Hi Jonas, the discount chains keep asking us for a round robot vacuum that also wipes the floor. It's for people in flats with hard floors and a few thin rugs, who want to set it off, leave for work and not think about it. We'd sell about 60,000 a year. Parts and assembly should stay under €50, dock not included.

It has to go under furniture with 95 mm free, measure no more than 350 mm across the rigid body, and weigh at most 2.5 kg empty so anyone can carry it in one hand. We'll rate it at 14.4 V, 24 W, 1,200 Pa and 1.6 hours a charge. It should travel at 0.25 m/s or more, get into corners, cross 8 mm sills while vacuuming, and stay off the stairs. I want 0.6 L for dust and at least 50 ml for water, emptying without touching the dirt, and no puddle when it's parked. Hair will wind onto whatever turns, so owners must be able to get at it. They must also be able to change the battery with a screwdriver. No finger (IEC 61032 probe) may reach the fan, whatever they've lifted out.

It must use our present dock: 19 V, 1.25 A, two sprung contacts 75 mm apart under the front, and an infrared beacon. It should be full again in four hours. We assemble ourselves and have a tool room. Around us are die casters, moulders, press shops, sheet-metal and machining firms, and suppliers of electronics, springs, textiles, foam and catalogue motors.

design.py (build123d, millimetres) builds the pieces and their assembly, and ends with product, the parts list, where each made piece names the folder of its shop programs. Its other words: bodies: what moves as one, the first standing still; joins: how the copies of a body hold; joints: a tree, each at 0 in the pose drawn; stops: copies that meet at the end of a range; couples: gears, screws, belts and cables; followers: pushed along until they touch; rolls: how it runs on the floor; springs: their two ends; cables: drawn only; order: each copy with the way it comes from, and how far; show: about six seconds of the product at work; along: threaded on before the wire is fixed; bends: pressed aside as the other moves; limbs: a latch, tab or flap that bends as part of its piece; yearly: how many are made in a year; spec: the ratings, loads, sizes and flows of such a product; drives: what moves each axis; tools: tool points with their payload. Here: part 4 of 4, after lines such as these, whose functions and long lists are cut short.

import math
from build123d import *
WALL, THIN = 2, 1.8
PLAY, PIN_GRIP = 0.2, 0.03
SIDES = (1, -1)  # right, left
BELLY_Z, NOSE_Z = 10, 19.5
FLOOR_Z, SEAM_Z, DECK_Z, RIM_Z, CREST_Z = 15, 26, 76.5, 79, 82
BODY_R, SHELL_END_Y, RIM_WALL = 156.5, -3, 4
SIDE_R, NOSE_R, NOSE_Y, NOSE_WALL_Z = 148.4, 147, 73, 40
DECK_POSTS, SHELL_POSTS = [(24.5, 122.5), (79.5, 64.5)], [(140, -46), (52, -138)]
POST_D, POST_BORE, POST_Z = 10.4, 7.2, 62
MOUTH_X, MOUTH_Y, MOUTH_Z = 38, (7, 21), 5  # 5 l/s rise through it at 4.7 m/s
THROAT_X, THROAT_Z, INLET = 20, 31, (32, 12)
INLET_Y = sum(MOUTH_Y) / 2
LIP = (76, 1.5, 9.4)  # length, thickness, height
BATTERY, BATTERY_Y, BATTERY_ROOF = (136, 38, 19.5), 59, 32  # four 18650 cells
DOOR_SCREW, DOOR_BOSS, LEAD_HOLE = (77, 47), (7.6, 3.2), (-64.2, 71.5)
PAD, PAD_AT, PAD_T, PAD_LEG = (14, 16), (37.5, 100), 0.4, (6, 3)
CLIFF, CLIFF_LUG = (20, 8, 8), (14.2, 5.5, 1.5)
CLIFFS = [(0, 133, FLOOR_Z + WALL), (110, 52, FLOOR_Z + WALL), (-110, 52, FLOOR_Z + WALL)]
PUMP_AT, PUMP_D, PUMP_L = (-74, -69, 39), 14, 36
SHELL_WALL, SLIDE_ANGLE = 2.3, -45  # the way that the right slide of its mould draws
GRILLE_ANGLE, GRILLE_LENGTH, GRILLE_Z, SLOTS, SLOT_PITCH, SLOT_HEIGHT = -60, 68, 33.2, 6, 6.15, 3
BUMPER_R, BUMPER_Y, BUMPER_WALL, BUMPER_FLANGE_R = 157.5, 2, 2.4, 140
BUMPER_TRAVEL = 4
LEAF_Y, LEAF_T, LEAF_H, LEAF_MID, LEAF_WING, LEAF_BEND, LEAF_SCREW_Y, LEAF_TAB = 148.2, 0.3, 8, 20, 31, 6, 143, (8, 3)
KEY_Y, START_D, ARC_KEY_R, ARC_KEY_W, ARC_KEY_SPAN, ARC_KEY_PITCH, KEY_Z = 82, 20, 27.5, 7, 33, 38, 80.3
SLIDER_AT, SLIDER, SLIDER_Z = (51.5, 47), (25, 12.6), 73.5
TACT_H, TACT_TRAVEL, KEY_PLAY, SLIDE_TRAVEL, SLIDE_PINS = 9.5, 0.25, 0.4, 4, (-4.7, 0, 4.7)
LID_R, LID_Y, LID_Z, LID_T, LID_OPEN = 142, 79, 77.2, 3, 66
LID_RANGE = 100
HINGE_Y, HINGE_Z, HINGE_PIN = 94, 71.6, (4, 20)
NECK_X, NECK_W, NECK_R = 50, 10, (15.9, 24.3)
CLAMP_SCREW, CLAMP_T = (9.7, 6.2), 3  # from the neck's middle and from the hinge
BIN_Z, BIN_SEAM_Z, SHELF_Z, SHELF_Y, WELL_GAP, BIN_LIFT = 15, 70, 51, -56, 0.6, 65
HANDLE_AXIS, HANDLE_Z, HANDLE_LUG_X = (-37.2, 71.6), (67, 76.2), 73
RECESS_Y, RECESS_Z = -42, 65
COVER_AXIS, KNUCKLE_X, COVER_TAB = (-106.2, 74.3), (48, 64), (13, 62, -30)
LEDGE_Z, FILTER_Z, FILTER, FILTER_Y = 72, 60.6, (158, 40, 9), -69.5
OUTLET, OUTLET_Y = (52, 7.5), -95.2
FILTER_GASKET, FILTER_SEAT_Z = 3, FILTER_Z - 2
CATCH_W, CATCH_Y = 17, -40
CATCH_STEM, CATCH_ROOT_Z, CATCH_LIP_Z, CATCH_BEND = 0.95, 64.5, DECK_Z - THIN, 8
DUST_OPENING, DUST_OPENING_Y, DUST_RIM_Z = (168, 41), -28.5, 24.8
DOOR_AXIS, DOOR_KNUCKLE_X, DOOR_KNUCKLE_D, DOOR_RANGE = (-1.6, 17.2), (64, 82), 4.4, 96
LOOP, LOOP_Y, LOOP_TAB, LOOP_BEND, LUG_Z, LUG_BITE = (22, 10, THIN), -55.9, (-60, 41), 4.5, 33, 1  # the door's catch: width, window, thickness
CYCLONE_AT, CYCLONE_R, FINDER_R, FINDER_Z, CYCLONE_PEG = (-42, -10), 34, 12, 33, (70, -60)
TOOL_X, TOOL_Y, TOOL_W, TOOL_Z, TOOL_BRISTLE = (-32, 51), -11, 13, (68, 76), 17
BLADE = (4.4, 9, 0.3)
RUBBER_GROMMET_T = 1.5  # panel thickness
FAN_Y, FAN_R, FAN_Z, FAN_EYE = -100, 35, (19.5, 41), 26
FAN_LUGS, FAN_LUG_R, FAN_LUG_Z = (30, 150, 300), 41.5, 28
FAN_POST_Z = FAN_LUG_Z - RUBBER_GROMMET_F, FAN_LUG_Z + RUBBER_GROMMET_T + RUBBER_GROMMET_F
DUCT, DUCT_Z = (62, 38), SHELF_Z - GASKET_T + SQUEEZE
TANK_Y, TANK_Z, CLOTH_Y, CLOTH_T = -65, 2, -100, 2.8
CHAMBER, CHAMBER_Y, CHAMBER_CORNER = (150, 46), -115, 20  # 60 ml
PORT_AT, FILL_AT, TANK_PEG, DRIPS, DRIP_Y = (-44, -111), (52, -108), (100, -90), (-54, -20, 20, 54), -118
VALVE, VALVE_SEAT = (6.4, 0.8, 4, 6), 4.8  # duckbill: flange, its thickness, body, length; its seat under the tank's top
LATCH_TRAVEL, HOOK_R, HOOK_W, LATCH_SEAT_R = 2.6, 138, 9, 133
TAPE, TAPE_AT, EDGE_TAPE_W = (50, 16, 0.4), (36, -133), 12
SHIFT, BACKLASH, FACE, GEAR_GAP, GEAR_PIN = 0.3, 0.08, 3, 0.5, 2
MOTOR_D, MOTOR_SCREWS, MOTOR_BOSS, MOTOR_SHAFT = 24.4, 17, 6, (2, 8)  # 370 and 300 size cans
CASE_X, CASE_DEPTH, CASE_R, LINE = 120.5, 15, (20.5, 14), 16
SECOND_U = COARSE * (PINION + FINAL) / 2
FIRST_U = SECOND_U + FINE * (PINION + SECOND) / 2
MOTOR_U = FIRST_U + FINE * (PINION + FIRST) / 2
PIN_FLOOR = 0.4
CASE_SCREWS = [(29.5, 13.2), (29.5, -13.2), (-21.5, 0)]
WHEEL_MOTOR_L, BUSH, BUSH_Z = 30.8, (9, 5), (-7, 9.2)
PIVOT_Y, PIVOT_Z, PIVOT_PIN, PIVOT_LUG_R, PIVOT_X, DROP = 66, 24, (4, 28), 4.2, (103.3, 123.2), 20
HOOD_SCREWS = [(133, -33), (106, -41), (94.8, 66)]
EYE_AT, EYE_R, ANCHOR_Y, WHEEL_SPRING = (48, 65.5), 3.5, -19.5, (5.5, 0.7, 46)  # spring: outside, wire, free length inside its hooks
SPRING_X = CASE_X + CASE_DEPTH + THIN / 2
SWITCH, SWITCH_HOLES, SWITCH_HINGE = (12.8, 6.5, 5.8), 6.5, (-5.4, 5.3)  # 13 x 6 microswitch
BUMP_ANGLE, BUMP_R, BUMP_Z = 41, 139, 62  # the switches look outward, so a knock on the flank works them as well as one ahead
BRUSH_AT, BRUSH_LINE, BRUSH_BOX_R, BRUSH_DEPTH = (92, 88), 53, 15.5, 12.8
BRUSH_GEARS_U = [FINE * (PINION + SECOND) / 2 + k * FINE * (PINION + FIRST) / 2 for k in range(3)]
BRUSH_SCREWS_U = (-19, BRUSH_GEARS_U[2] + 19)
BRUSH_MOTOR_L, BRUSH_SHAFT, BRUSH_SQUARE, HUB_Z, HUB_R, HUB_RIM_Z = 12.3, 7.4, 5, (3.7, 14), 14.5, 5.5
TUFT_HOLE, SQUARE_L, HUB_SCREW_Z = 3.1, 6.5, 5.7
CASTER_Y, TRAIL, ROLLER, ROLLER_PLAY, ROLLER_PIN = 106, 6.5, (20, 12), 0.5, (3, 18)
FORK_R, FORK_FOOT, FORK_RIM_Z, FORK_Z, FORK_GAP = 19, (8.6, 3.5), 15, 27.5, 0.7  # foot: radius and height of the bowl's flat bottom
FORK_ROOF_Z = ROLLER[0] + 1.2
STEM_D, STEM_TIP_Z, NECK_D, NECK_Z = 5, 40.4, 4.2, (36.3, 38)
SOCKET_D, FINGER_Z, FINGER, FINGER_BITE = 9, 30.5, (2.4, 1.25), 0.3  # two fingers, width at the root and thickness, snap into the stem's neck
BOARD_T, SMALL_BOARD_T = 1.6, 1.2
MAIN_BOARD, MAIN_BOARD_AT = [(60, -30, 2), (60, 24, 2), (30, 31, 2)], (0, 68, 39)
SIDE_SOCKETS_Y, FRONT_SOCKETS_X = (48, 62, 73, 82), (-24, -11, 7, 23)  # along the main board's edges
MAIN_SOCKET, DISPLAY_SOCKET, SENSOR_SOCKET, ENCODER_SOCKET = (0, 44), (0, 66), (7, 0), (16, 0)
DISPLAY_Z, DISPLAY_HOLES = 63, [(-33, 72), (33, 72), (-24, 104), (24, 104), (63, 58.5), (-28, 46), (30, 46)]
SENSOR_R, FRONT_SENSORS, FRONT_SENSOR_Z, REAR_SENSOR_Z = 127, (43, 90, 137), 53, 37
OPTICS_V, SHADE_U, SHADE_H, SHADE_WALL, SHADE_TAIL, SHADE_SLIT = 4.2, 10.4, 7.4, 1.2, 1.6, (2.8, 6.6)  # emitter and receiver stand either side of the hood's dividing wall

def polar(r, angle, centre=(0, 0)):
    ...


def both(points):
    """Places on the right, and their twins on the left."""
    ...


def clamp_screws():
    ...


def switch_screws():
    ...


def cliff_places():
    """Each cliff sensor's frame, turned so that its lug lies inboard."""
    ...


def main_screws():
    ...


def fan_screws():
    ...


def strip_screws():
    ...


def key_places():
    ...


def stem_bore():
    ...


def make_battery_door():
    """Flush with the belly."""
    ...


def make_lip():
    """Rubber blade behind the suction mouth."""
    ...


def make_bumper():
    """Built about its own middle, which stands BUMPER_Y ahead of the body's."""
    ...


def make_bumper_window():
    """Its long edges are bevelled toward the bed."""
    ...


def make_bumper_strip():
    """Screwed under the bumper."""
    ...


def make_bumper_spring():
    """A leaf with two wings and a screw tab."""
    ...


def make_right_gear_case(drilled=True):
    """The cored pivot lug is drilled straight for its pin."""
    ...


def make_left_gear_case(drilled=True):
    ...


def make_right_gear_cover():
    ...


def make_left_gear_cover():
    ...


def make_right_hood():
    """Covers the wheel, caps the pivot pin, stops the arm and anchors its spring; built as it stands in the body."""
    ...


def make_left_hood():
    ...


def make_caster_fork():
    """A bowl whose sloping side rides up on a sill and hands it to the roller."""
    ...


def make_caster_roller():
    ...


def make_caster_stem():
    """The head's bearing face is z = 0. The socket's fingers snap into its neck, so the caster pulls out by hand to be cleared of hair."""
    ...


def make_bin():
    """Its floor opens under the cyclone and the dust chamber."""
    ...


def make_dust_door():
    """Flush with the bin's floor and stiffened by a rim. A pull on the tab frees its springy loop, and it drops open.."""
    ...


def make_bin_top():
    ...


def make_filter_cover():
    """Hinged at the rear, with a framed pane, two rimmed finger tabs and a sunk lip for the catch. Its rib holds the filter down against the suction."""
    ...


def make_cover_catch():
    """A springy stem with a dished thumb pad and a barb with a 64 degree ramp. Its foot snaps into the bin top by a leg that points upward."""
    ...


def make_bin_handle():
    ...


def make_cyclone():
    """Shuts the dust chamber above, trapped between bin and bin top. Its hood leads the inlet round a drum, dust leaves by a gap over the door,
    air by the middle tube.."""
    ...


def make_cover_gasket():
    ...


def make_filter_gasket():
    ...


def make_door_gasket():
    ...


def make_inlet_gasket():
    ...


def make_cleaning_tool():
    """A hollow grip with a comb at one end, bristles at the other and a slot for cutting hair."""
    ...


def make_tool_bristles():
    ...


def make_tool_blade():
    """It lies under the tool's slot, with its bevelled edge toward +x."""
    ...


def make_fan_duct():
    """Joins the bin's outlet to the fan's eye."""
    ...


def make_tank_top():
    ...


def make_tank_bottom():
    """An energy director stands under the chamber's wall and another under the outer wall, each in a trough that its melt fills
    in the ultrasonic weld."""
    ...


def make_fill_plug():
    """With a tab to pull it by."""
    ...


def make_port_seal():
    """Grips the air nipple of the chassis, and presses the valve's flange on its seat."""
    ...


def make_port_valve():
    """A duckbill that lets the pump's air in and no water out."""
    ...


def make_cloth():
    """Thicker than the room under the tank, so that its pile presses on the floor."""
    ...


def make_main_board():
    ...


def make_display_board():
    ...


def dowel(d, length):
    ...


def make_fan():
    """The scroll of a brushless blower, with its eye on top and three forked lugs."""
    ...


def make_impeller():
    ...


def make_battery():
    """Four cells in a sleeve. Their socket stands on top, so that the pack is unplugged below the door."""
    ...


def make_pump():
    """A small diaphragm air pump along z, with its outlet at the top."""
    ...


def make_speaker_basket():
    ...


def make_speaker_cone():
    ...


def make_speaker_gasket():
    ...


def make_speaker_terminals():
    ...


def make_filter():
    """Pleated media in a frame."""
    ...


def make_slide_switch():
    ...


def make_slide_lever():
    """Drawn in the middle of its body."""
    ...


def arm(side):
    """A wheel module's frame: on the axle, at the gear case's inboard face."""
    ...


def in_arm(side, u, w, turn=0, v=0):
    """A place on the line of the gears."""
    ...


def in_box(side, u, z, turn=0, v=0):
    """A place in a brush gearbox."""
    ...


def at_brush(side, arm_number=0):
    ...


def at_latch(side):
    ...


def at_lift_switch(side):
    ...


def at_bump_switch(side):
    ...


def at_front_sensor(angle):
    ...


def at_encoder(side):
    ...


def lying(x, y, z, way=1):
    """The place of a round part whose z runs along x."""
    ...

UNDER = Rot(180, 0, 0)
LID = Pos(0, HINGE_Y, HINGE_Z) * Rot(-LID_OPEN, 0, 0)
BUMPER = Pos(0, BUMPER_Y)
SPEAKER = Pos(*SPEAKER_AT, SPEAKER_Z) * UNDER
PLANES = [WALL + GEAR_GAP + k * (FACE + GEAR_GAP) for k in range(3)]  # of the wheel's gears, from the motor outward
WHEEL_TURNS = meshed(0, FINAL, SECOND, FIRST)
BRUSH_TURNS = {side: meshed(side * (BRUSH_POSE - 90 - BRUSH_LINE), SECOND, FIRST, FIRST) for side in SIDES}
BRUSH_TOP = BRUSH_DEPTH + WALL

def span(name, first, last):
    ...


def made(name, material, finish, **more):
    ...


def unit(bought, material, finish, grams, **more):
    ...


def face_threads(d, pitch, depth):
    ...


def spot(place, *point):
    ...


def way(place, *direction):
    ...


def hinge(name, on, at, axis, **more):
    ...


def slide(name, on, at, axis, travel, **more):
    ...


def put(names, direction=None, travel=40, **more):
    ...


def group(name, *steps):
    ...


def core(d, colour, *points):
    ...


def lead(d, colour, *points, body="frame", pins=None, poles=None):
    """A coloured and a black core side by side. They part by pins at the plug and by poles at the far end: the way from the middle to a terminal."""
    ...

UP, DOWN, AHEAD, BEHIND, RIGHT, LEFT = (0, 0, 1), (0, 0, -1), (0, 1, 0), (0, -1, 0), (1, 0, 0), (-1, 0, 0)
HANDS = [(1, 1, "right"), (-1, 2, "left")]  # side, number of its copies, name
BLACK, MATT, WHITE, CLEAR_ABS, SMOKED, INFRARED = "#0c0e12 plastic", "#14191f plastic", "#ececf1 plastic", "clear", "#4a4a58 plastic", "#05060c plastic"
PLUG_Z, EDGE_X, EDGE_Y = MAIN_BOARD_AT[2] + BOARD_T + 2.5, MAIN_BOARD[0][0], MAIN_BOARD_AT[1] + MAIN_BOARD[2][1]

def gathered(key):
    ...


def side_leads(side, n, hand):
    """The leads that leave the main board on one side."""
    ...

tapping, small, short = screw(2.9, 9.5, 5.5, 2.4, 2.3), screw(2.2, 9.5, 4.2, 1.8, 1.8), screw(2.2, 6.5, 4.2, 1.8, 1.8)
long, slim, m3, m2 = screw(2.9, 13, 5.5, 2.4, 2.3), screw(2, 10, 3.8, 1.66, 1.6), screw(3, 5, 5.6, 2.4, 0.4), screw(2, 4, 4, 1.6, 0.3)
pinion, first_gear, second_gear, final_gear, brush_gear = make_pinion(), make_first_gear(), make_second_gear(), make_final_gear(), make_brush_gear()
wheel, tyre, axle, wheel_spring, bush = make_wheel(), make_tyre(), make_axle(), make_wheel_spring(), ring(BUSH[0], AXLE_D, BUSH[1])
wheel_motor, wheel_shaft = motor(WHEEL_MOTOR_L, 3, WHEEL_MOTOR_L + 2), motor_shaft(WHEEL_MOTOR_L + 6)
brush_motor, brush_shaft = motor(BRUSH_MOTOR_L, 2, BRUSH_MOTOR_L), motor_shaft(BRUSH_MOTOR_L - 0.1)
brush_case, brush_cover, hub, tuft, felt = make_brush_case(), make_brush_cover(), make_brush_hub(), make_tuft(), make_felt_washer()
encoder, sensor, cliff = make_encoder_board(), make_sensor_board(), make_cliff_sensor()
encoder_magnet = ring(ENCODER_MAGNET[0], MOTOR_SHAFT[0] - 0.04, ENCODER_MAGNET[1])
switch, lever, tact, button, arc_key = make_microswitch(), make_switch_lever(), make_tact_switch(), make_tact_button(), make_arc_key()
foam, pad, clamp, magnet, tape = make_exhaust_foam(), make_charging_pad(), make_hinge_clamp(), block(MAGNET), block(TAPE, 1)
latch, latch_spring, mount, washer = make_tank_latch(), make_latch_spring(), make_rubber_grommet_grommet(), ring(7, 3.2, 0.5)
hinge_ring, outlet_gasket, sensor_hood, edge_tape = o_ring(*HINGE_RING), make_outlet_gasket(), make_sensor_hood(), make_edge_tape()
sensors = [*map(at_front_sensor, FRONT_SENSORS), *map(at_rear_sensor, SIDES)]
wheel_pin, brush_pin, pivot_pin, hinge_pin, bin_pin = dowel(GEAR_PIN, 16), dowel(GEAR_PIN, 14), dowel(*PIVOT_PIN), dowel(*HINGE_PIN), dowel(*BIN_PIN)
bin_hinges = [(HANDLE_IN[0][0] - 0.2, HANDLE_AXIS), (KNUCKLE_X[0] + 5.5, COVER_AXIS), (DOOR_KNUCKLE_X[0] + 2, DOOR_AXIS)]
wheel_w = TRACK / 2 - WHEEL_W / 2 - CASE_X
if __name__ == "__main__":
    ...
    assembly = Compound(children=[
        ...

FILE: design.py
        *[Pos(side * NECK_X, HINGE_Y, HINGE_Z - HINGE_PIN[0] / 2) * clamp for side in SIDES],  # Hinge clamp
        *[Pos(*at, HINGE_Z - HINGE_PIN[0] / 2 - CLAMP_T) * UNDER * small for at in clamp_screws()],  # Clamp screw
        *[Pos(*at, POST_Z - WALL) * UNDER * tapping for at in both(DECK_POSTS) + both(SHELL_POSTS)],  # Body screw
        BUMPER * make_bumper(),  # Bumper-1
        BUMPER * make_bumper_window(),  # Bumper window-1
        BUMPER * make_bumper_strip(),  # Bumper strip-1
        *[BUMPER * Pos(*at, SEAM_Z - WALL) * UNDER * small for at in strip_screws()],  # Strip screw
        Pos(0, LEAF_SCREW_Y, NOSE_WALL_Z) * make_bumper_spring(),  # Bumper spring-1
        Pos(0, LEAF_SCREW_Y, NOSE_WALL_Z + LEAF_T) * short,  # Spring screw-1
        arm(1) * make_right_gear_case(),  # Right gear case-1
        arm(-1) * make_left_gear_case(),  # Left gear case-1
        arm(1) * Pos(0, 0, CASE_DEPTH) * make_right_gear_cover(),  # Right gear cover-1
        arm(-1) * Pos(0, 0, CASE_DEPTH) * make_left_gear_cover(),  # Left gear cover-1
        *[in_arm(side, u, CASE_DEPTH + THIN, v=side * v) * small for side in SIDES for u, v in CASE_SCREWS],  # Case screw
        *[in_arm(side, MOTOR_U, 0, 90) * wheel_motor for side in SIDES],  # Wheel motor
        *[in_arm(side, MOTOR_U, 0) * wheel_shaft for side in SIDES],  # Wheel motor shaft
        *[in_arm(side, MOTOR_U, WALL, v=v * MOTOR_SCREWS / 2) * m3 for side in SIDES for v in SIDES],  # Wheel motor screw
        *[at_encoder(side) * encoder for side in SIDES],  # Encoder board
        *[at_encoder(side) * Pos(0, 0, 3.5) * encoder_magnet for side in SIDES],  # Encoder magnet
        *[in_arm(side, MOTOR_U, PLANES[0] - 0.3, WHEEL_TURNS[3]) * pinion for side in SIDES],  # Pinion
        *[in_arm(side, FIRST_U, PLANES[0], WHEEL_TURNS[2]) * first_gear for side in SIDES],  # First gear
        *[in_arm(side, SECOND_U, PLANES[1], WHEEL_TURNS[1]) * second_gear for side in SIDES],  # Second gear
        *[in_arm(side, 0, PLANES[2], WHEEL_TURNS[0]) * final_gear for side in SIDES],  # Final gear
        *[in_arm(side, u, PIN_FLOOR) * wheel_pin for side in SIDES for u in (FIRST_U, SECOND_U)],  # Wheel gear pin
        *[in_arm(side, 0, w) * bush for side in SIDES for w in (BUSH_Z[0], BUSH_Z[1] - BUSH[1])],  # Bush
        *[in_arm(side, 0, PLANES[2] + FACE + 0.8) * axle for side in SIDES],  # Axle
        *[arm(side) * Pos(0, 0, wheel_w) * wheel for side in SIDES],  # Wheel
        *[arm(side) * Pos(0, 0, wheel_w) * tyre for side in SIDES],  # Tyre
        *[lying(side * sum(PIVOT_X) / 2 - PIVOT_PIN[1] / 2, PIVOT_Y, PIVOT_Z) * pivot_pin for side in SIDES],  # Pivot pin
        Pos() * make_right_hood(),  # Right hood-1
        Pos() * make_left_hood(),  # Left hood-1
        *[Pos(side * SPRING_X, ANCHOR_Y, EYE_AT[1]) * Rot(-90, 0, 0) * wheel_spring for side in SIDES],  # Wheel spring
        *[Pos(*at, SEAM_Z + WALL) * tapping for at in both(HOOD_SCREWS)],  # Module screw
        *[in_box(side, u, BRUSH_TOP) * long for side in SIDES for u in BRUSH_SCREWS_U],  # Brush box screw
        *[in_box(side, 0, 0) * brush_case for side in SIDES],  # Brush case
        *[in_box(side, 0, BRUSH_DEPTH) * brush_cover for side in SIDES],  # Brush cover
        *[in_box(side, BRUSH_GEARS_U[2], BRUSH_TOP, 90) * UNDER * brush_motor for side in SIDES],  # Brush motor
        *[in_box(side, BRUSH_GEARS_U[2], BRUSH_TOP) * UNDER * brush_shaft for side in SIDES],  # Brush motor shaft
        *[in_box(side, BRUSH_GEARS_U[2], BRUSH_DEPTH, v=v * MOTOR_SCREWS / 2) * UNDER * m2 for side in SIDES for v in SIDES],  # Brush motor screw
        *[in_box(side, BRUSH_GEARS_U[2], BRUSH_DEPTH - 0.2, BRUSH_TURNS[side][3]) * UNDER * pinion for side in SIDES],  # Pinion
        *[in_box(side, BRUSH_GEARS_U[k], THIN + (k + 2) * (FACE + GEAR_GAP), BRUSH_TURNS[side][k + 1]) * UNDER * first_gear for k in (0, 1) for side in SIDES],  # First gear
        *[in_box(side, 0, 0, BRUSH_TURNS[side][0]) * brush_gear for side in SIDES],  # Brush gear
        *[in_box(side, u, 0) * brush_pin for side in SIDES for u in BRUSH_GEARS_U[:2]],  # Brush gear pin
        *[at_brush(side) * Pos(0, 0, HUB_Z[1]) * felt for side in SIDES],  # Felt washer
        *[at_brush(side) * hub for side in SIDES],  # Brush hub
        *[at_brush(side) * Pos(0, 0, HUB_SCREW_Z) * UNDER * short for side in SIDES],  # Hub screw
        *[at_brush(side, k) * tuft for side in SIDES for k in range(3)],  # Tuft
        Pos(0, CASTER_Y) * make_caster_fork(),  # Caster fork-1

        lying(0, CASTER_Y - TRAIL, ROLLER[0] / 2) * make_caster_roller(),  # Caster roller-1
        lying(-ROLLER_PIN[1] / 2, CASTER_Y - TRAIL, ROLLER[0] / 2) * dowel(*ROLLER_PIN),  # Caster pin-1
        Pos(0, CASTER_Y, FORK_ROOF_Z) * make_caster_stem(),  # Caster stem-1
        Pos(0, MOUTH_Y[0] - 2.75 + LIP[1] / 2, BELLY_Z - PLAY - LIP[2] / 2) * Rot(90, 0, 0) * make_lip(),  # Lip-1
        Pos(0, BATTERY_Y, BELLY_Z + WALL + 0.4) * make_battery(),  # Battery-1
        Pos(0, BATTERY_Y, BELLY_Z) * make_battery_door(),  # Battery door-1
        *[Pos(*at, BELLY_Z + THIN) * UNDER * short for at in both([DOOR_SCREW])],  # Door screw
        *[Pos(*at, BELLY_Z) * pad for at in both([PAD_AT])],  # Charging pad
        Pos(0, FAN_Y) * make_fan(),  # Fan-1
        Pos(0, FAN_Y) * make_impeller(),  # Impeller-1
        *[Pos(*at, FAN_LUG_Z + RUBBER_GROMMET_T) * mount for at in fan_screws()],  # Fan mount
        *[Pos(*at, FAN_POST_Z[1]) * washer for at in fan_screws()],  # Fan washer
        *[Pos(*at, FAN_POST_Z[1] + 0.5) * small for at in fan_screws()],  # Fan screw
        Pos(0, FAN_Y, FAN_Z[1]) * make_fan_duct(),  # Fan duct-1
        *[Pos(0, OUTLET_Y, z) * outlet_gasket for z in (DUCT_Z, SHELF_Z + THIN)],  # Outlet gasket
        Pos(0, INLET_Y, THROAT_Z) * make_inlet_gasket(),  # Inlet gasket-1
        lying(*PUMP_AT) * make_pump(),  # Pump-1
        SPEAKER * make_speaker_basket(),  # Loudspeaker-1
        SPEAKER * make_speaker_cone(),  # Loudspeaker cone-1
        SPEAKER * make_speaker_gasket(),  # Loudspeaker gasket-1
        SPEAKER * make_speaker_terminals(),  # Loudspeaker terminals-1
        Pos(*MAIN_BOARD_AT) * make_main_board(),  # Main board-1
        *[Pos(*at, MAIN_BOARD_AT[2] + BOARD_T) * short for at in main_screws()],  # Main board screw
        Pos(0, 0, DISPLAY_Z - BOARD_T) * make_display_board(),  # Display board-1
        *[Pos(*at, DISPLAY_Z - BOARD_T) * UNDER * short for at in DISPLAY_HOLES],  # Display screw
        *[Pos(*at, DISPLAY_Z) * tact for at in key_places()],  # Key switch
        *[Pos(*at, DISPLAY_Z) * button for at in key_places()],  # Key switch button
        Pos(*SLIDER_AT, DISPLAY_Z) * make_slide_switch(),  # Main switch-1
        Pos(SLIDER_AT[0] - SLIDE_TRAVEL / 2, SLIDER_AT[1], DISPLAY_Z) * make_slide_lever(),  # Main switch lever-1
        *[place * sensor for place in sensors],  # Sensor board
        *[place * Pos(0, 0, SMALL_BOARD_T) * sensor_hood for place in sensors],  # Sensor hood
        *[place * Pos(0, 0, SMALL_BOARD_T + SHADE_TAIL) * small for place in sensors],  # Sensor screw
        *[place * cliff for place in cliff_places()],  # Cliff sensor
        *[place * Pos(CLIFF_LUG[0], 0, sum(CLIFF_LUG[1:])) * short for place in cliff_places()],  # Cliff screw
        *[at(side) * switch for at in (at_lift_switch, at_bump_switch) for side in SIDES],  # Microswitch
        *[at(side) * lever for at in (at_lift_switch, at_bump_switch) for side in SIDES],  # Switch lever
        *[Pos(*at, BUMP_Z) * UNDER * slim for at in switch_screws()],  # Switch screw
        Pos() * make_bin(),  # Bin-1
        Pos() * make_dust_door(),  # Dust door-1
        Pos(0, DUST_OPENING_Y, BIN_Z + THIN) * make_door_gasket(),  # Door gasket-1
        Pos() * make_cyclone(),  # Cyclone-1
        Pos() * make_bin_top(),  # Bin top-1
        Pos(0, FILTER_Y, FILTER_SEAT_Z) * make_filter_gasket(),  # Filter gasket-1
        Pos(0, FILTER_Y, FILTER_Z) * make_filter(),  # Filter-1
        Pos(0, 0, LEDGE_Z) * make_cover_gasket(),  # Cover gasket-1
        Pos() * make_filter_cover(),  # Filter cover-1
        Pos() * make_cover_catch(),  # Cover catch-1
        Pos() * make_bin_handle(),  # Bin handle-1
        *[lying(side * x, *at, side) * bin_pin for x, at in bin_hinges for side in SIDES],  # Bin pin
        Pos(0, TOOL_Y) * make_cleaning_tool(),  # Cleaning tool-1
        Pos(0, TOOL_Y) * make_tool_bristles(),  # Tool bristles-1
        Pos(TOOL_X[0] + 8.2, TOOL_Y, TOOL_Z[1] - THIN - BLADE[2]) * make_tool_blade(),  # Tool blade-1
        Pos() * make_tank_top(),  # Tank top-1
        Pos() * make_tank_bottom(),  # Tank bottom-1
        *[at_latch(side) * latch for side in SIDES],  # Tank latch
        *[at_latch(side) * lying(LATCH_SEAT_R, 0, TANK_Z + THIN + 3.8) * latch_spring for side in SIDES],  # Latch spring
        Pos(*FILL_AT, FLOOR_Z) * make_fill_plug(),  # Fill plug-1
        Pos(*PORT_AT, FLOOR_Z) * make_port_seal(),  # Port seal-1
        Pos(*PORT_AT, FLOOR_Z - VALVE_SEAT) * make_port_valve(),  # Port valve-1
        *[Pos(*at, TANK_Z + TAPE[2]) * tape for at in both([TAPE_AT])],  # Hook tape
        *[Pos(*at, TANK_Z) * tape for at in both([TAPE_AT])],  # Loop tape
        Pos(0, 0, TANK_Z + TAPE[2]) * edge_tape,  # Edge hook tape-1
        Pos(0, 0, TANK_Z) * edge_tape,  # Edge loop tape-1
        Pos() * make_cloth(),  # Cloth-1
    ])

WHEEL_MOTOR = "brushed DC motor 370, both shaft ends knurled, 12 V, 5600 rpm, 1.1 A stalled"
BRUSH_MOTOR = "brushed DC motor 300, knurled shaft, 12 V, 9000 rpm, 0.4 A stalled"
BLOWER, MICROSWITCH = "brushless motor with fan wheel and scroll 70 mm, 14.4 V 12 W, 15000 rpm, 1200 Pa, with driver", "lever microswitch 12.8 x 6.5 x 5.8, 30 V 0.1 A"
TACT, SLIDE = "tactile switch 6 x 6 x 9.5, surface mount, 1.6 N", "slide switch SPDT, 12.7 x 6.9, 4 mm travel, lever 4 x 3"
TAPES, EDGE_TAPES = "low-profile hook-and-loop fastener 50 x 16", "low-profile hook-and-loop fastener 236 x 12, ends cut to shape"
LOUDSPEAKER = "small loudspeaker 20 x 4, 32 ohm, 0.25 W"
KEYS = ["Start key-1", *span("Arc key", 1, 3)]
KEY_NAMES = ["start key", "timer key", "home key", "spot key"]
ROBOT_STEPS = [
    put("Chassis-1"), put(span("Charging pad", 1, 2), DOWN, 20), put("Lip-1", DOWN, 20),
    put([*span("Cliff sensor", 1, 3), "Pump-1", "Inlet gasket-1"], UP, 60), put(span("Cliff screw", 1, 3), UP),
    put([f"Loudspeaker{part}-1" for part in ("", " cone", " gasket", " terminals")], UP, 60),
    group("caster", put("Caster fork-1"), put("Caster stem-1", DOWN, 30), put("Caster roller-1", DOWN, 20), put("Caster pin-1", RIGHT, 30)),
    put("@caster", DOWN),
    *gathered("order"),
    group("fan", put(["Fan-1", "Impeller-1"]), *(put(f"Fan mount-{k + 1}", (*polar(1, angle), 0), 12) for k, angle in enumerate(FAN_LUGS)),
          put("Fan duct-1", UP, 10), put("Outlet gasket-1", UP, 10)),
    put("@fan", UP, 50), put(span("Fan washer", 1, 3), UP), put(span("Fan screw", 1, 3), UP),
    put(["Main board-1", "Bumper spring-1", *span("Sensor board", 4, 5)], UP), put(span("Sensor hood", 4, 5), UP),
    put([*span("Main board screw", 1, 4), "Spring screw-1", *span("Sensor screw", 4, 5)], UP),
    group("lid", put("Lid-1"), put(span("Magnet", 1, 2), way(LID, 0, 0, -1), 10)),
    group("display", put("Display board-1"), *(put([f"Key switch-{n}", f"Key switch button-{n}"], UP, 10) for n in (1, 2, 3, 4)),
          put(["Main switch-1", "Main switch lever-1"], UP, 10)),
    group("top", put("Deck-1"), put(span("Magnet", 3, 4), DOWN, 10), put("@lid", UP, 50), put(span("Hinge ring", 1, 4), DOWN, 15),
          put("Hinge pin-1", RIGHT, 20), put("Hinge pin-2", LEFT, 20),
          put(span("Hinge clamp", 1, 2), DOWN), put(span("Clamp screw", 1, 8), DOWN), put("Panel-1", path=[[0, 0, 1.4], [0, 115, 0]]),
          *(put(name, DOWN) for name in KEYS), put("@display", DOWN, 60),
          put(span("Display screw", 1, len(DISPLAY_HOLES)), DOWN), put("Slider-1", UP, 8),
          *(put([f"Microswitch-{n}", f"Switch lever-{n}"], DOWN) for n in (3, 4)), put(span("Switch screw", 1, 4), DOWN),
          *(put(span(name, 1, 3), DOWN) for name in ("Sensor board", "Sensor hood", "Sensor screw"))),
    put("@top", UP, 80), put(span("Body screw", 1, 4), DOWN, 70),
    group("shell", put("Side shell-1"), *(put(f"{hand.title()} window-1", (*polar(-1, 90 - side * (90 - SLIDE_ANGLE)), 0), 10) for side, _, hand in HANDS),
          *(put(f"Exhaust foam-{n}", (*polar(-1, 90 - side * (90 - GRILLE_ANGLE)), 0), 10) for side, n, _ in HANDS)),
    put("@shell", path=[[0, 0, 56], [0, -160, 0]]), put(span("Body screw", 5, 8), DOWN, 70),
    group("bumper", put("Bumper-1"), put("Bumper window-1", AHEAD, 140)), put("@bumper", AHEAD, 160), put("Bumper strip-1", DOWN, 30),
    put(span("Strip screw", 1, 8), DOWN, 30),
    put("Battery-1", DOWN), put("Battery door-1", DOWN, 20), put(span("Door screw", 1, 2), DOWN, 20),
    put("@right brush", DOWN, 20), put("@left brush", DOWN, 20), put(span("Hub screw", 1, 2), DOWN, 20),
    group("tool", put("Cleaning tool-1"), put("Tool blade-1", DOWN, 12), put("Tool bristles-1", DOWN, 12)),
    group("bin top", put("Bin top-1"), put("Filter gasket-1", UP, 20), put(["Filter-1", "Cover gasket-1", "Bin handle-1"], UP, 20),
          put("Filter cover-1", UP, 10), put("Cover catch-1", path=[[0, 0, 15]]),
          put(["Bin pin-1", "Bin pin-3"], RIGHT, 35), put(["Bin pin-2", "Bin pin-4"], LEFT, 35), put("@tool", UP, 15)),
    group("dust door", put("Dust door-1"), put("Door gasket-1", UP, 15)),
    group("bin", put("Bin-1"), put(["Cyclone-1", "Outlet gasket-2"], UP, 60), put("@bin top", UP, 30),
          put("@dust door", DOWN, 30), put("Bin pin-5", RIGHT, 35), put("Bin pin-6", LEFT, 35)),
    put("@bin", UP, BIN_LIFT)]

product = {
    "name": "Robot vacuum and mop",
    "yearly": 60000,
    "pieces": {
        **made("Chassis", "ABS", BLACK), **made("Side shell", "ABS", MATT), **made("Exhaust foam", "foam", "#2b3038 foam"),
        **made("Right window", "PC", INFRARED), **made("Left window", "PC", INFRARED),
        **made("Panel", "PC", "#0d1616 plastic"),  # tinted and printed black from behind, but for a window over the clock
        **made("Deck", "ABS", WHITE), **made("Start key", "ABS", BLACK), **made("Arc key", "ABS", BLACK), **made("Slider", "ABS", WHITE),
        **made("Lid", "ABS", WHITE), **made("Hinge clamp", "acetal (POM)", WHITE),
        **made("Bumper", "ABS", MATT), **made("Bumper strip", "ABS", BLACK),
        **made("Bumper window", "PC", "#b4b6ba plastic"),  # like the side windows it passes infrared, though it looks solid
        **made("Bumper spring", "stainless spring steel 301", "stainless steel", flexible=True),
        **{name: piece for hand in ("Right", "Left") for part in ("gear case", "gear cover", "hood") for name, piece in made(f"{hand} {part}", "ABS", BLACK).items()},
        **made("Pinion", "PA6", WHITE), **made("First gear", "acetal (POM)", WHITE), **made("Second gear", "PA6", WHITE), **made("Final gear", "acetal (POM)", WHITE),
        **made("Axle", "cold-heading steel C10C", "zinc steel"), **made("Wheel", "ABS", BLACK), **made("Tyre", "TPE", "#2a2c30 rubber"),
        **made("Wheel spring", "stainless steel 304", "stainless steel"),
        **made("Brush case", "acetal (POM)", BLACK), **made("Brush cover", "acetal (POM)", BLACK), **made("Brush gear", "PA6", WHITE),
        **made("Brush hub", "PA6", BLACK), **made("Felt washer", "felt", "grey felt"),
        **made("Caster fork", "acetal (POM)", BLACK), **made("Caster roller", "PA6", WHITE), **made("Caster stem", "cold-heading steel C10C", "zinc steel"),
        **made("Lip", "rubber NBR", "black rubber"), **made("Battery door", "ABS", BLACK), **made("Charging pad", "brass C260", "nickel", set=True),
        **made("Fan duct", "ABS", BLACK), **made("Inlet gasket", "foam", "dark grey foam"), **made("Outlet gasket", "foam", "dark grey foam"),
        **made("Cover gasket", "foam", "#d8d9d6 foam"), **made("Filter gasket", "foam", "#d8d9d6 foam"), **made("Door gasket", "foam", "dark grey foam"),
        **{name: piece for part in ("Main board", "Display board", "Encoder board") for name, piece in made(part, "FR4", "green").items()},
        **made("Sensor board", "FR4", "black"), **made("Sensor hood", "ABS", MATT),
        **made("Bin", "ABS", CLEAR_ABS), **made("Cyclone", "ABS", CLEAR_ABS),  # all five in the clear grade, MABS
        **made("Dust door", "ABS", CLEAR_ABS), **made("Bin top", "ABS", CLEAR_ABS), **made("Filter cover", "ABS", CLEAR_ABS),
        **made("Cover catch", "acetal (POM)", WHITE), **made("Bin handle", "ABS", "#e6e8e6 plastic"), **made("Cleaning tool", "ABS", "#2c292c plastic"),
        **made("Tank top", "ABS", SMOKED), **made("Tank bottom", "ABS", SMOKED),  # smoked MABS that shows the water's level
        **made("Tank latch", "acetal (POM)", WHITE), **made("Latch spring", "stainless steel 304", "stainless steel"),
        **made("Fill plug", "silicone", "blue rubber"), **made("Port seal", "silicone", "blue rubber"), **made("Cloth", "fabric", "#c3dae6 fabric"),
        **{name: {"bought": "TAPPING 2.9x9.5"} for name in ("Body screw", "Module screw")},
        **{name: {"bought": "TAPPING 2.2x9.5"} for name in ("Strip screw", "Case screw", "Fan screw", "Clamp screw", "Sensor screw")},
        **{name: {"bought": "TAPPING 2.2x6.5"} for name in ("Spring screw", "Door screw", "Main board screw", "Display screw", "Cliff screw", "Hub screw")},
        "Brush box screw": {"bought": "TAPPING 2.9x13"}, "Switch screw": {"bought": "TAPPING 2x10"},
        "Wheel motor screw": {"bought": "ISO7045 M3x5"}, "Brush motor screw": {"bought": "ISO7045 M2x4"}, "Fan washer": {"bought": "ISO7089 M3"},
        "Wheel gear pin": {"bought": "ISO2338 2x16"}, "Brush gear pin": {"bought": "ISO2338 2x14"}, "Pivot pin": {"bought": "ISO2338 4x28"},
        "Hinge pin": {"bought": "ISO2338 4x20"}, "Hinge ring": {"bought": "ORING 4x2.5"},
        "Caster pin": unit("stainless pin 3 x 18, knurled at one end", "stainless steel 304", "stainless steel", 1),
        "Bin pin": unit("stainless grooved pin ISO 8741 2 x 24", "stainless steel 304", "stainless steel", 0.6),
        "Bush": unit("sintered bronze bush 5 x 9 x 5", "sintered bronze", "bronze", 1.5),
        "Magnet": unit("NdFeB block magnet 12 x 7 x 2, nickel-plated", "NdFeB", "nickel", 1.3),
        "Encoder magnet": unit("plastic-bonded encoder magnet 16 x 2 x 2.5, 6 poles", "ferrite", "dark grey plastic", 1.7),
        "Wheel motor": unit(WHEEL_MOTOR, "steel", "zinc steel", 49, threads=face_threads(3, 0.5, 3.5)), "Wheel motor shaft": unit(WHEEL_MOTOR, "steel", "steel", 1.1),
        "Brush motor": unit(BRUSH_MOTOR, "steel", "zinc steel", 21.6, threads=face_threads(2, 0.4, 3)), "Brush motor shaft": unit(BRUSH_MOTOR, "steel", "steel", 0.5),
        "Fan": unit(BLOWER, "PBT", BLACK, 92), "Impeller": unit(BLOWER, "PBT", "grey plastic", 18),
        "Fan mount": unit("rubber grommet for an 8 mm hole, 8 x 5, 1.5 mm panel", "rubber", "black rubber", 0.5, flexible=True),
        "Pump": unit("micro diaphragm air pump 3 V 0.4 W, 14 x 36", "steel", "zinc steel", 14),
        "Loudspeaker": unit(LOUDSPEAKER, "zinc steel", "zinc steel", 2.4), "Loudspeaker cone": unit(LOUDSPEAKER, "paper or polyester film", "black", 0.08, flexible=True),
        "Loudspeaker gasket": unit(LOUDSPEAKER, "grey board", "grey", 0.04), "Loudspeaker terminals": unit(LOUDSPEAKER, "epoxy board with solder pads", "green", 0.01),
        "Battery": unit("lithium-ion battery pack 4S 18650, 14.4 V 2.9 Ah, with protection board, fuse, thermistor and 3-way socket",
                        "lithium-ion cells", "blue plastic", 196),
        "Cliff sensor": unit("infrared cliff sensor 3.3 V in a case with lug, 20 x 8 x 8", "ABS", BLACK, 2),
        "Microswitch": unit(MICROSWITCH, "pbt", "black plastic", 0.5), "Switch lever": unit(MICROSWITCH, "stainless steel 301", "stainless steel", 0.1),
        "Key switch": unit(TACT, "pa6", "black plastic", 0.25), "Key switch button": unit(TACT, "pom", "grey plastic", 0.09),
        "Main switch": unit(SLIDE, "zinc steel", "zinc steel", 1.5), "Main switch lever": unit(SLIDE, "pom", "black plastic", 0.3),
        "Filter": unit("pleated EPA filter with mesh prefilter, 158 x 40 x 9", "filter paper", "white", 16),
        "Tuft": unit("nylon bristle tuft 3 x 70", "nylon bristles", "#4b4540 plastic", 0.5),
        "Tool bristles": unit("nylon bristle insert 8 x 25", "nylon bristles", "#0e0e0e plastic", 0.7),
        "Tool blade": unit("stainless thread-cutter blade 9 x 4.4 x 0.3", "stainless steel 420", "stainless steel", 0.1),
        "Port valve": unit("silicone duckbill valve 4 mm with 6.4 mm flange, opens at 20 mbar", "silicone", "red rubber", 0.06, flexible=True),
        "Hook tape": unit(TAPES, "fabric", "black", 0.2), "Loop tape": unit(TAPES, "fabric", "white", 0.2),
        "Edge hook tape": unit(EDGE_TAPES, "fabric", "black", 0.7), "Edge loop tape": unit(EDGE_TAPES, "fabric", "white", 0.7)},
    "bodies": {
        "frame": ["Chassis-1"],
        "lid": ["Lid-1", "Magnet-1", "Magnet-2"],
        "bumper": ["Bumper-1", "Bumper window-1", "Bumper strip-1", *span("Strip screw", 1, 8)],
        **gathered("bodies"),
        "caster": ["Caster fork-1", "Caster pin-1", "Caster stem-1"], "caster roller": ["Caster roller-1"], "fan": ["Impeller-1"],
        "bin": ["Bin-1", "Cyclone-1", "Bin top-1", "Filter-1", "Filter gasket-1", "Outlet gasket-2", "Cover gasket-1", "Cover catch-1",
                *span("Bin pin", 1, 6), "Cleaning tool-1", "Tool bristles-1", "Tool blade-1"],
        "handle": ["Bin handle-1"], "filter cover": ["Filter cover-1"], "dust door": ["Dust door-1", "Door gasket-1"],
        "tank": ["Tank top-1", "Tank bottom-1", "Fill plug-1", "Port seal-1", "Port valve-1", *span("Latch spring", 1, 2), *span("Hook tape", 1, 2),
                 *span("Loop tape", 1, 2), "Edge hook tape-1", "Edge loop tape-1", "Cloth-1"],
        **{f"{hand} latch": [f"Tank latch-{n}"] for _, n, hand in HANDS}, **{f"{hand} bumper switch": [f"Switch lever-{n + 2}"] for _, n, hand in HANDS},
        **{name: [cap, f"Key switch button-{k + 1}"] for k, (name, cap) in enumerate(zip(KEY_NAMES, KEYS))},
        "main switch": ["Slider-1", "Main switch lever-1"]},
    "joins": [
        *gathered("joins"),
        *([name, "Side shell-1", "glue"] for name in ["Right window-1", "Left window-1", *span("Exhaust foam", 1, 2)]),
        ["Panel-1", "Deck-1", "glue"], ["Bumper window-1", "Bumper-1", "glue"],  # double-sided tape
        *([f"Magnet-{n}", "Lid-1" if n < 3 else "Deck-1", "glue"] for n in (1, 2, 3, 4)),
        ["Slider-1", "Main switch lever-1", "press"], *([name, "Display board-1", "solder"] for name in ["Main switch-1", *span("Key switch", 1, 4)]),
        *([name, "Chassis-1", "stake"] for name in span("Charging pad", 1, 2)),  # their legs are folded over
        ["Lip-1", "Chassis-1", "press"], *([name, "Chassis-1", "glue"] for name in ("Pump-1", "Loudspeaker gasket-1", "Inlet gasket-1")),
        ["Fan duct-1", "Fan-1", "glue"], ["Outlet gasket-1", "Fan duct-1", "glue"], ["Caster stem-1", "Caster fork-1", "press"], ["Caster pin-1", "Caster fork-1", "press"],
        ["Bin top-1", "Bin-1", "glue"], ["Door gasket-1", "Dust door-1", "glue"], *([name, "Bin-1", "press"] for name in span("Bin pin", 5, 6)),
        ["Cover gasket-1", "Bin top-1", "glue"], ["Cover catch-1", "Bin top-1", "snap"],
        *([name, "Bin top-1", "press"] for name in span("Bin pin", 1, 4)), ["Filter gasket-1", "Bin top-1", "glue"], ["Outlet gasket-2", "Bin-1", "glue"],
        ["Filter-1", "Filter gasket-1", "rests"],  # the shut cover presses it into its gasket
        ["Cleaning tool-1", "Bin top-1", "rests"], *([name, "Cleaning tool-1", "glue"] for name in ("Tool bristles-1", "Tool blade-1")),
        ["Tank bottom-1", "Tank top-1", "weld"],
        *([name, "Tank top-1", "press"] for name in ("Fill plug-1", "Port seal-1")),  # soft stoppers; the user pulls the plug by its tab
        *([name, "Tank bottom-1", "glue"] for name in ("Edge hook tape-1", *span("Hook tape", 1, 2))),
        *([name, "Cloth-1", "sew"] for name in ("Edge loop tape-1", *span("Loop tape", 1, 2)))],  # the cloth peels off the hooks to be washed
    "joints": [
        hinge("lid", "frame", (0, HINGE_Y, HINGE_Z), LEFT, range=[-LID_OPEN, LID_RANGE - LID_OPEN], holds_by=["Hinge ring-1", "Lid-1"]),
        slide("bumper", "frame", (0, BUMPER_R, SEAM_Z), BEHIND, BUMPER_TRAVEL),  # a knock on one side turns it about the other peg
        *gathered("joints"),
        hinge("caster", "frame", (0, CASTER_Y, FORK_Z), UP), hinge("caster roller", "caster", (0, CASTER_Y - TRAIL, ROLLER[0] / 2), LEFT),
        hinge("fan", "frame", (0, FAN_Y, FAN_Z[0]), UP),
        slide("bin", "frame", (0, 0, DECK_Z), UP, BIN_LIFT, comes_out=True),
        hinge("handle", "bin", (0, *HANDLE_AXIS), RIGHT, range=[0, 90], holds_by="hand"),
        hinge("filter cover", "bin", (0, *COVER_AXIS), RIGHT, range=[0, 90], holds_by="hand", after={"cover catch": CATCH_BEND}),
        hinge("dust door", "bin", (0, *DOOR_AXIS), RIGHT, range=[0, DOOR_RANGE], holds_by=["Dust door-1", "Bin-1"],
              after={"bin": BIN_LIFT, "door catch": LOOP_BEND}),
        slide("tank", "frame", (*TANK_PEG, FLOOR_Z), DOWN, 12, comes_out=True, lifted=True, after={"right latch": LATCH_TRAVEL, "left latch": LATCH_TRAVEL}),
        *(slide(f"{hand} latch", "tank", spot(at_latch(side), BODY_R, 0, 8), way(at_latch(side), -1, 0, 0), LATCH_TRAVEL) for side, _, hand in HANDS),
        *(hinge(f"{hand} bumper switch", "frame", spot(at_bump_switch(side), *SWITCH_HINGE, SWITCH[2] / 2), (0, 0, -side), range=[0, 10.5]) for side, _, hand in HANDS),
        *(slide(name, "frame", (*at, KEY_Z), DOWN, TACT_TRAVEL) for name, at in zip(KEY_NAMES, key_places())),
        slide("main switch", "frame", (*SLIDER_AT, SLIDER_Z), RIGHT, SLIDE_TRAVEL)],
    "limbs": [{"name": "cover catch", "of": "Cover catch-1", "box": [[-CATCH_W, CATCH_Y - 4, RECESS_Z + 1.5], [CATCH_W, CATCH_Y + 8, RIM_Z]],
               "at": [0, CATCH_Y, RECESS_Z + 1.5], "axis": list(LEFT), "range": [0, CATCH_BEND]},
              {"name": "door catch", "of": "Dust door-1", "box": [[-LOOP[0], LOOP_TAB[0] - 1, DOOR_AXIS[1]], [LOOP[0], LOOP_Y + 1, LOOP_TAB[1] + 1]],
               "at": [0, LOOP_Y - LOOP[2] / 2, DOOR_AXIS[1]], "axis": list(RIGHT), "range": [0, LOOP_BEND]},
              *({"name": f"{hand} caster finger", "of": "Chassis-1", "at": [side * (stem_bore() + FINGER[1] / 2), CASTER_Y, FINGER_Z], "axis": [0, side, 0],
                 "range": [0, 3],
                 "box": [[min(0, side * SOCKET_D / 2), CASTER_Y - FINGER[0] / 2 - 0.3, FINGER_Z + 0.1],
                         [max(0, side * SOCKET_D / 2), CASTER_Y + FINGER[0] / 2 + 0.3, STEM_TIP_Z]]}
                for side, _, hand in HANDS)],
    "stops": [*gathered("stops"), {"joint": "lid", "at": -LID_OPEN, "between": ["Lid-1", "Deck-1"]},
              {"joint": "lid", "at": LID_RANGE - LID_OPEN, "between": ["Lid-1", "Deck-1"]},
              *({"joint": "bumper", "at": end, "between": ["Bumper strip-1", "Chassis-1"]} for end in (0, BUMPER_TRAVEL))],
    "couples": gathered("couples"),
    "followers": [*gathered("followers"), *({"joint": f"{hand} bumper switch", "between": [f"Switch lever-{n + 2}", "Bumper-1"], "toward": -1} for _, n, hand in HANDS)],

    "springs": [*gathered("springs"), *({"copy": f"Latch spring-{n}", "from": ["tank", spot(at_latch(side), LATCH_SEAT_R, 0, TANK_Z + THIN + 3.8)],
                                         "to": [f"{hand} latch", spot(at_latch(side), BODY_R - THIN, 0, TANK_Z + THIN + 3.8)]} for side, n, hand in HANDS)],
    "bends": [["Bumper spring-1", "Bumper-1"]],
    "drives": [*gathered("drives"), {"joint": "fan", "by": ["Fan-1", "Impeller-1"], "rated": 0.005, "peak": 0.01, "speed": 90000}],
    "tools": [{"on": "Bin-1", "at": [*CYCLONE_AT, THROAT_Z], "payload_kg": 0.15},  # a full bin
              {"on": "Tank top-1", "at": [0, CHAMBER_Y, TANK_Z + 6], "payload_kg": 0.06}],  # a full tank
    "rolls": {"along": list(AHEAD), "wheels": [["right wheel", "Tyre-1"], ["left wheel", "Tyre-2"], ["caster roller", "Caster roller-1"]]},
    # Supply. Pack 14.4 V (12 to 16.8), 2.9 Ah, through a 4 A fuse. The dock gives 19 V through the two pads to a charger chip that needs no processor:
    #   150 mA into a flat pack, then 1 A up to 16.8 V, with a shunt and the pack's thermistor.
    #   Motor rail 14.4 V, 3.9 A with every motor stalled: a P-MOSFET that the slider turns on, so the slider cuts all drives.
    #   Logic rail 3.3 V, 0.6 A: a step-down converter, fed through two diodes by the motor rail or by the dock.
    # Wheel motors, 1.1 A stalled: one DRV8871 each, pulsed down to 12 V; six-way leads that also carry the Hall signal and the lift switch.
    # Brush motors, 0.4 A stalled: a low-side MOSFET with a shunt that shows a jam, and a 0.12 A resettable fuse each, pulsed down to 12 V; two-way leads.
    # Fan, 0.85 A: own driver, four-way lead with PWM and speed.
    # Air pump, 0.13 A, and loudspeaker: low-side MOSFETs on the logic rail, two-way leads.
    # Cliff sensors, infrared boards, bumper switches: processor inputs, by three branched leads from the front sockets.
    # Display board, with keys and slider: seven-way lead, pin to pin. The start key and the lift switches stop the drives.
    # On the main board, sockets of one series and pin count have the same pin-out, so a lead swapped there does no harm.
    # The leads to the deck lie in loops, so that it is plugged in 80 mm over its seat; the pack comes 45 mm out before it is unplugged.
    "cables": [
        *(wire for hand in HANDS for wire in side_leads(*hand)),
        *lead(1, "orange", ((FRONT_SOCKETS_X[1], EDGE_Y, PLUG_Z), AHEAD), (-11, 110, 44), (-10, 122, 37), (-6, 131, 32),
              ((-5, CLIFFS[0][1], CLIFFS[0][2] + CLIFF[2]), DOWN)),
        *lead(1, "green", ((FRONT_SOCKETS_X[2], EDGE_Y, PLUG_Z), AHEAD), (8, 108, 44), (15, 112, 50), (10, 114, 57), (-4, 108, 56), (-15, 110, 55),
              (-16, 120, 50), (-15, 128, 43), (-12, 133, 37), (-4, 134, 37),
              (spot(at_front_sensor(FRONT_SENSORS[1]), *SENSOR_SOCKET, 7), UP)),
        *lead(1, "white", ((*MAIN_SOCKET, PLUG_Z + 3), UP), (-5, 45, 54), (-14, 52, 54), (-4, 55, 52), (12, 50, 53), (26, 52, 53), (30, 64, 51), (24, 76, 48),
              (12, 77, 47), (4, 70, 48),
              ((*DISPLAY_SOCKET, DISPLAY_Z - BOARD_T - 6), UP)),
        *core(4, "clear", ((PUMP_AT[0] + PUMP_L / 2 + 5, *PUMP_AT[1:]), RIGHT), (-40, -74, 40), (-36, -88, 42), (-42, -104, 37),
              ((*PORT_AT, FLOOR_Z + WALL + 6), DOWN))],  # silicone air hose 2.5 x 4, pushed over both nipples
    "order": [
        group("robot", *ROBOT_STEPS),
        group("cloth", put("Cloth-1"), put(["Edge loop tape-1", "Edge hook tape-1"], UP, 5), *(put([f"Loop tape-{n}", f"Hook tape-{n}"], UP, 5) for n in (1, 2))),
        put("Tank top-1"), *(put(f"Tank latch-{n}", path=[way(at_latch(side), PLAY - LATCH_TRAVEL, 0, 0), [0, 0, -20]]) for side, n, _ in HANDS),
        put(span("Latch spring", 1, 2), DOWN, 15),
        put("Tank bottom-1", DOWN, 10), put("Port valve-1", UP, 15), put(["Fill plug-1", "Port seal-1"], UP, 10), put("@cloth", DOWN, 10),
        put("@robot", UP, 20, aside={f"Tank latch-{n}": way(at_latch(side), -LATCH_TRAVEL, 0, 0) for side, n, _ in HANDS})],
    "show": [
        {"move": {"lid": -LID_OPEN, "main switch": SLIDE_TRAVEL}, "seconds": 0.8},
        {"move": {"roll": 300, "right brush": 1260, "left brush": 1260, "fan": 7200}, "seconds": 1.5, "steady": True},
        {"move": {"bumper": BUMPER_TRAVEL}, "seconds": 0.2},
        {"move": {"roll": 0, "bumper": 0, "right brush": 2520, "left brush": 2520, "fan": 14400}, "seconds": 1.5, "steady": True},
        {"move": {"lid": LID_RANGE - LID_OPEN}, "seconds": 0.7}, {"move": {"handle": 90}, "seconds": 0.3}, {"move": {"bin": BIN_LIFT}, "seconds": 0.6},
        {"move": {"door catch": LOOP_BEND}, "seconds": 0.1}, {"move": {"dust door": DOOR_RANGE}, "seconds": 0.4}],
    "spec": {"size": [2 * BUMPER_R, 2 * BUMPER_R, None], "grams": 2190, "volts": 14.4, "watts": 24, "run_hours": 1.6,
             "flows": [{"of": "air", "bar": 0.012, "in": [0, INLET_Y, BELLY_Z + WALL], "out": [0, FAN_Y, FAN_Z[1] + 1], "bore": 5},
                       {"of": "water", "bar": 0.02, "in": [*FILL_AT, TANK_Z + 5], "out": [DRIPS[0], DRIP_Y, TANK_Z + THIN - 0.2], "bore": 0.8}]}}
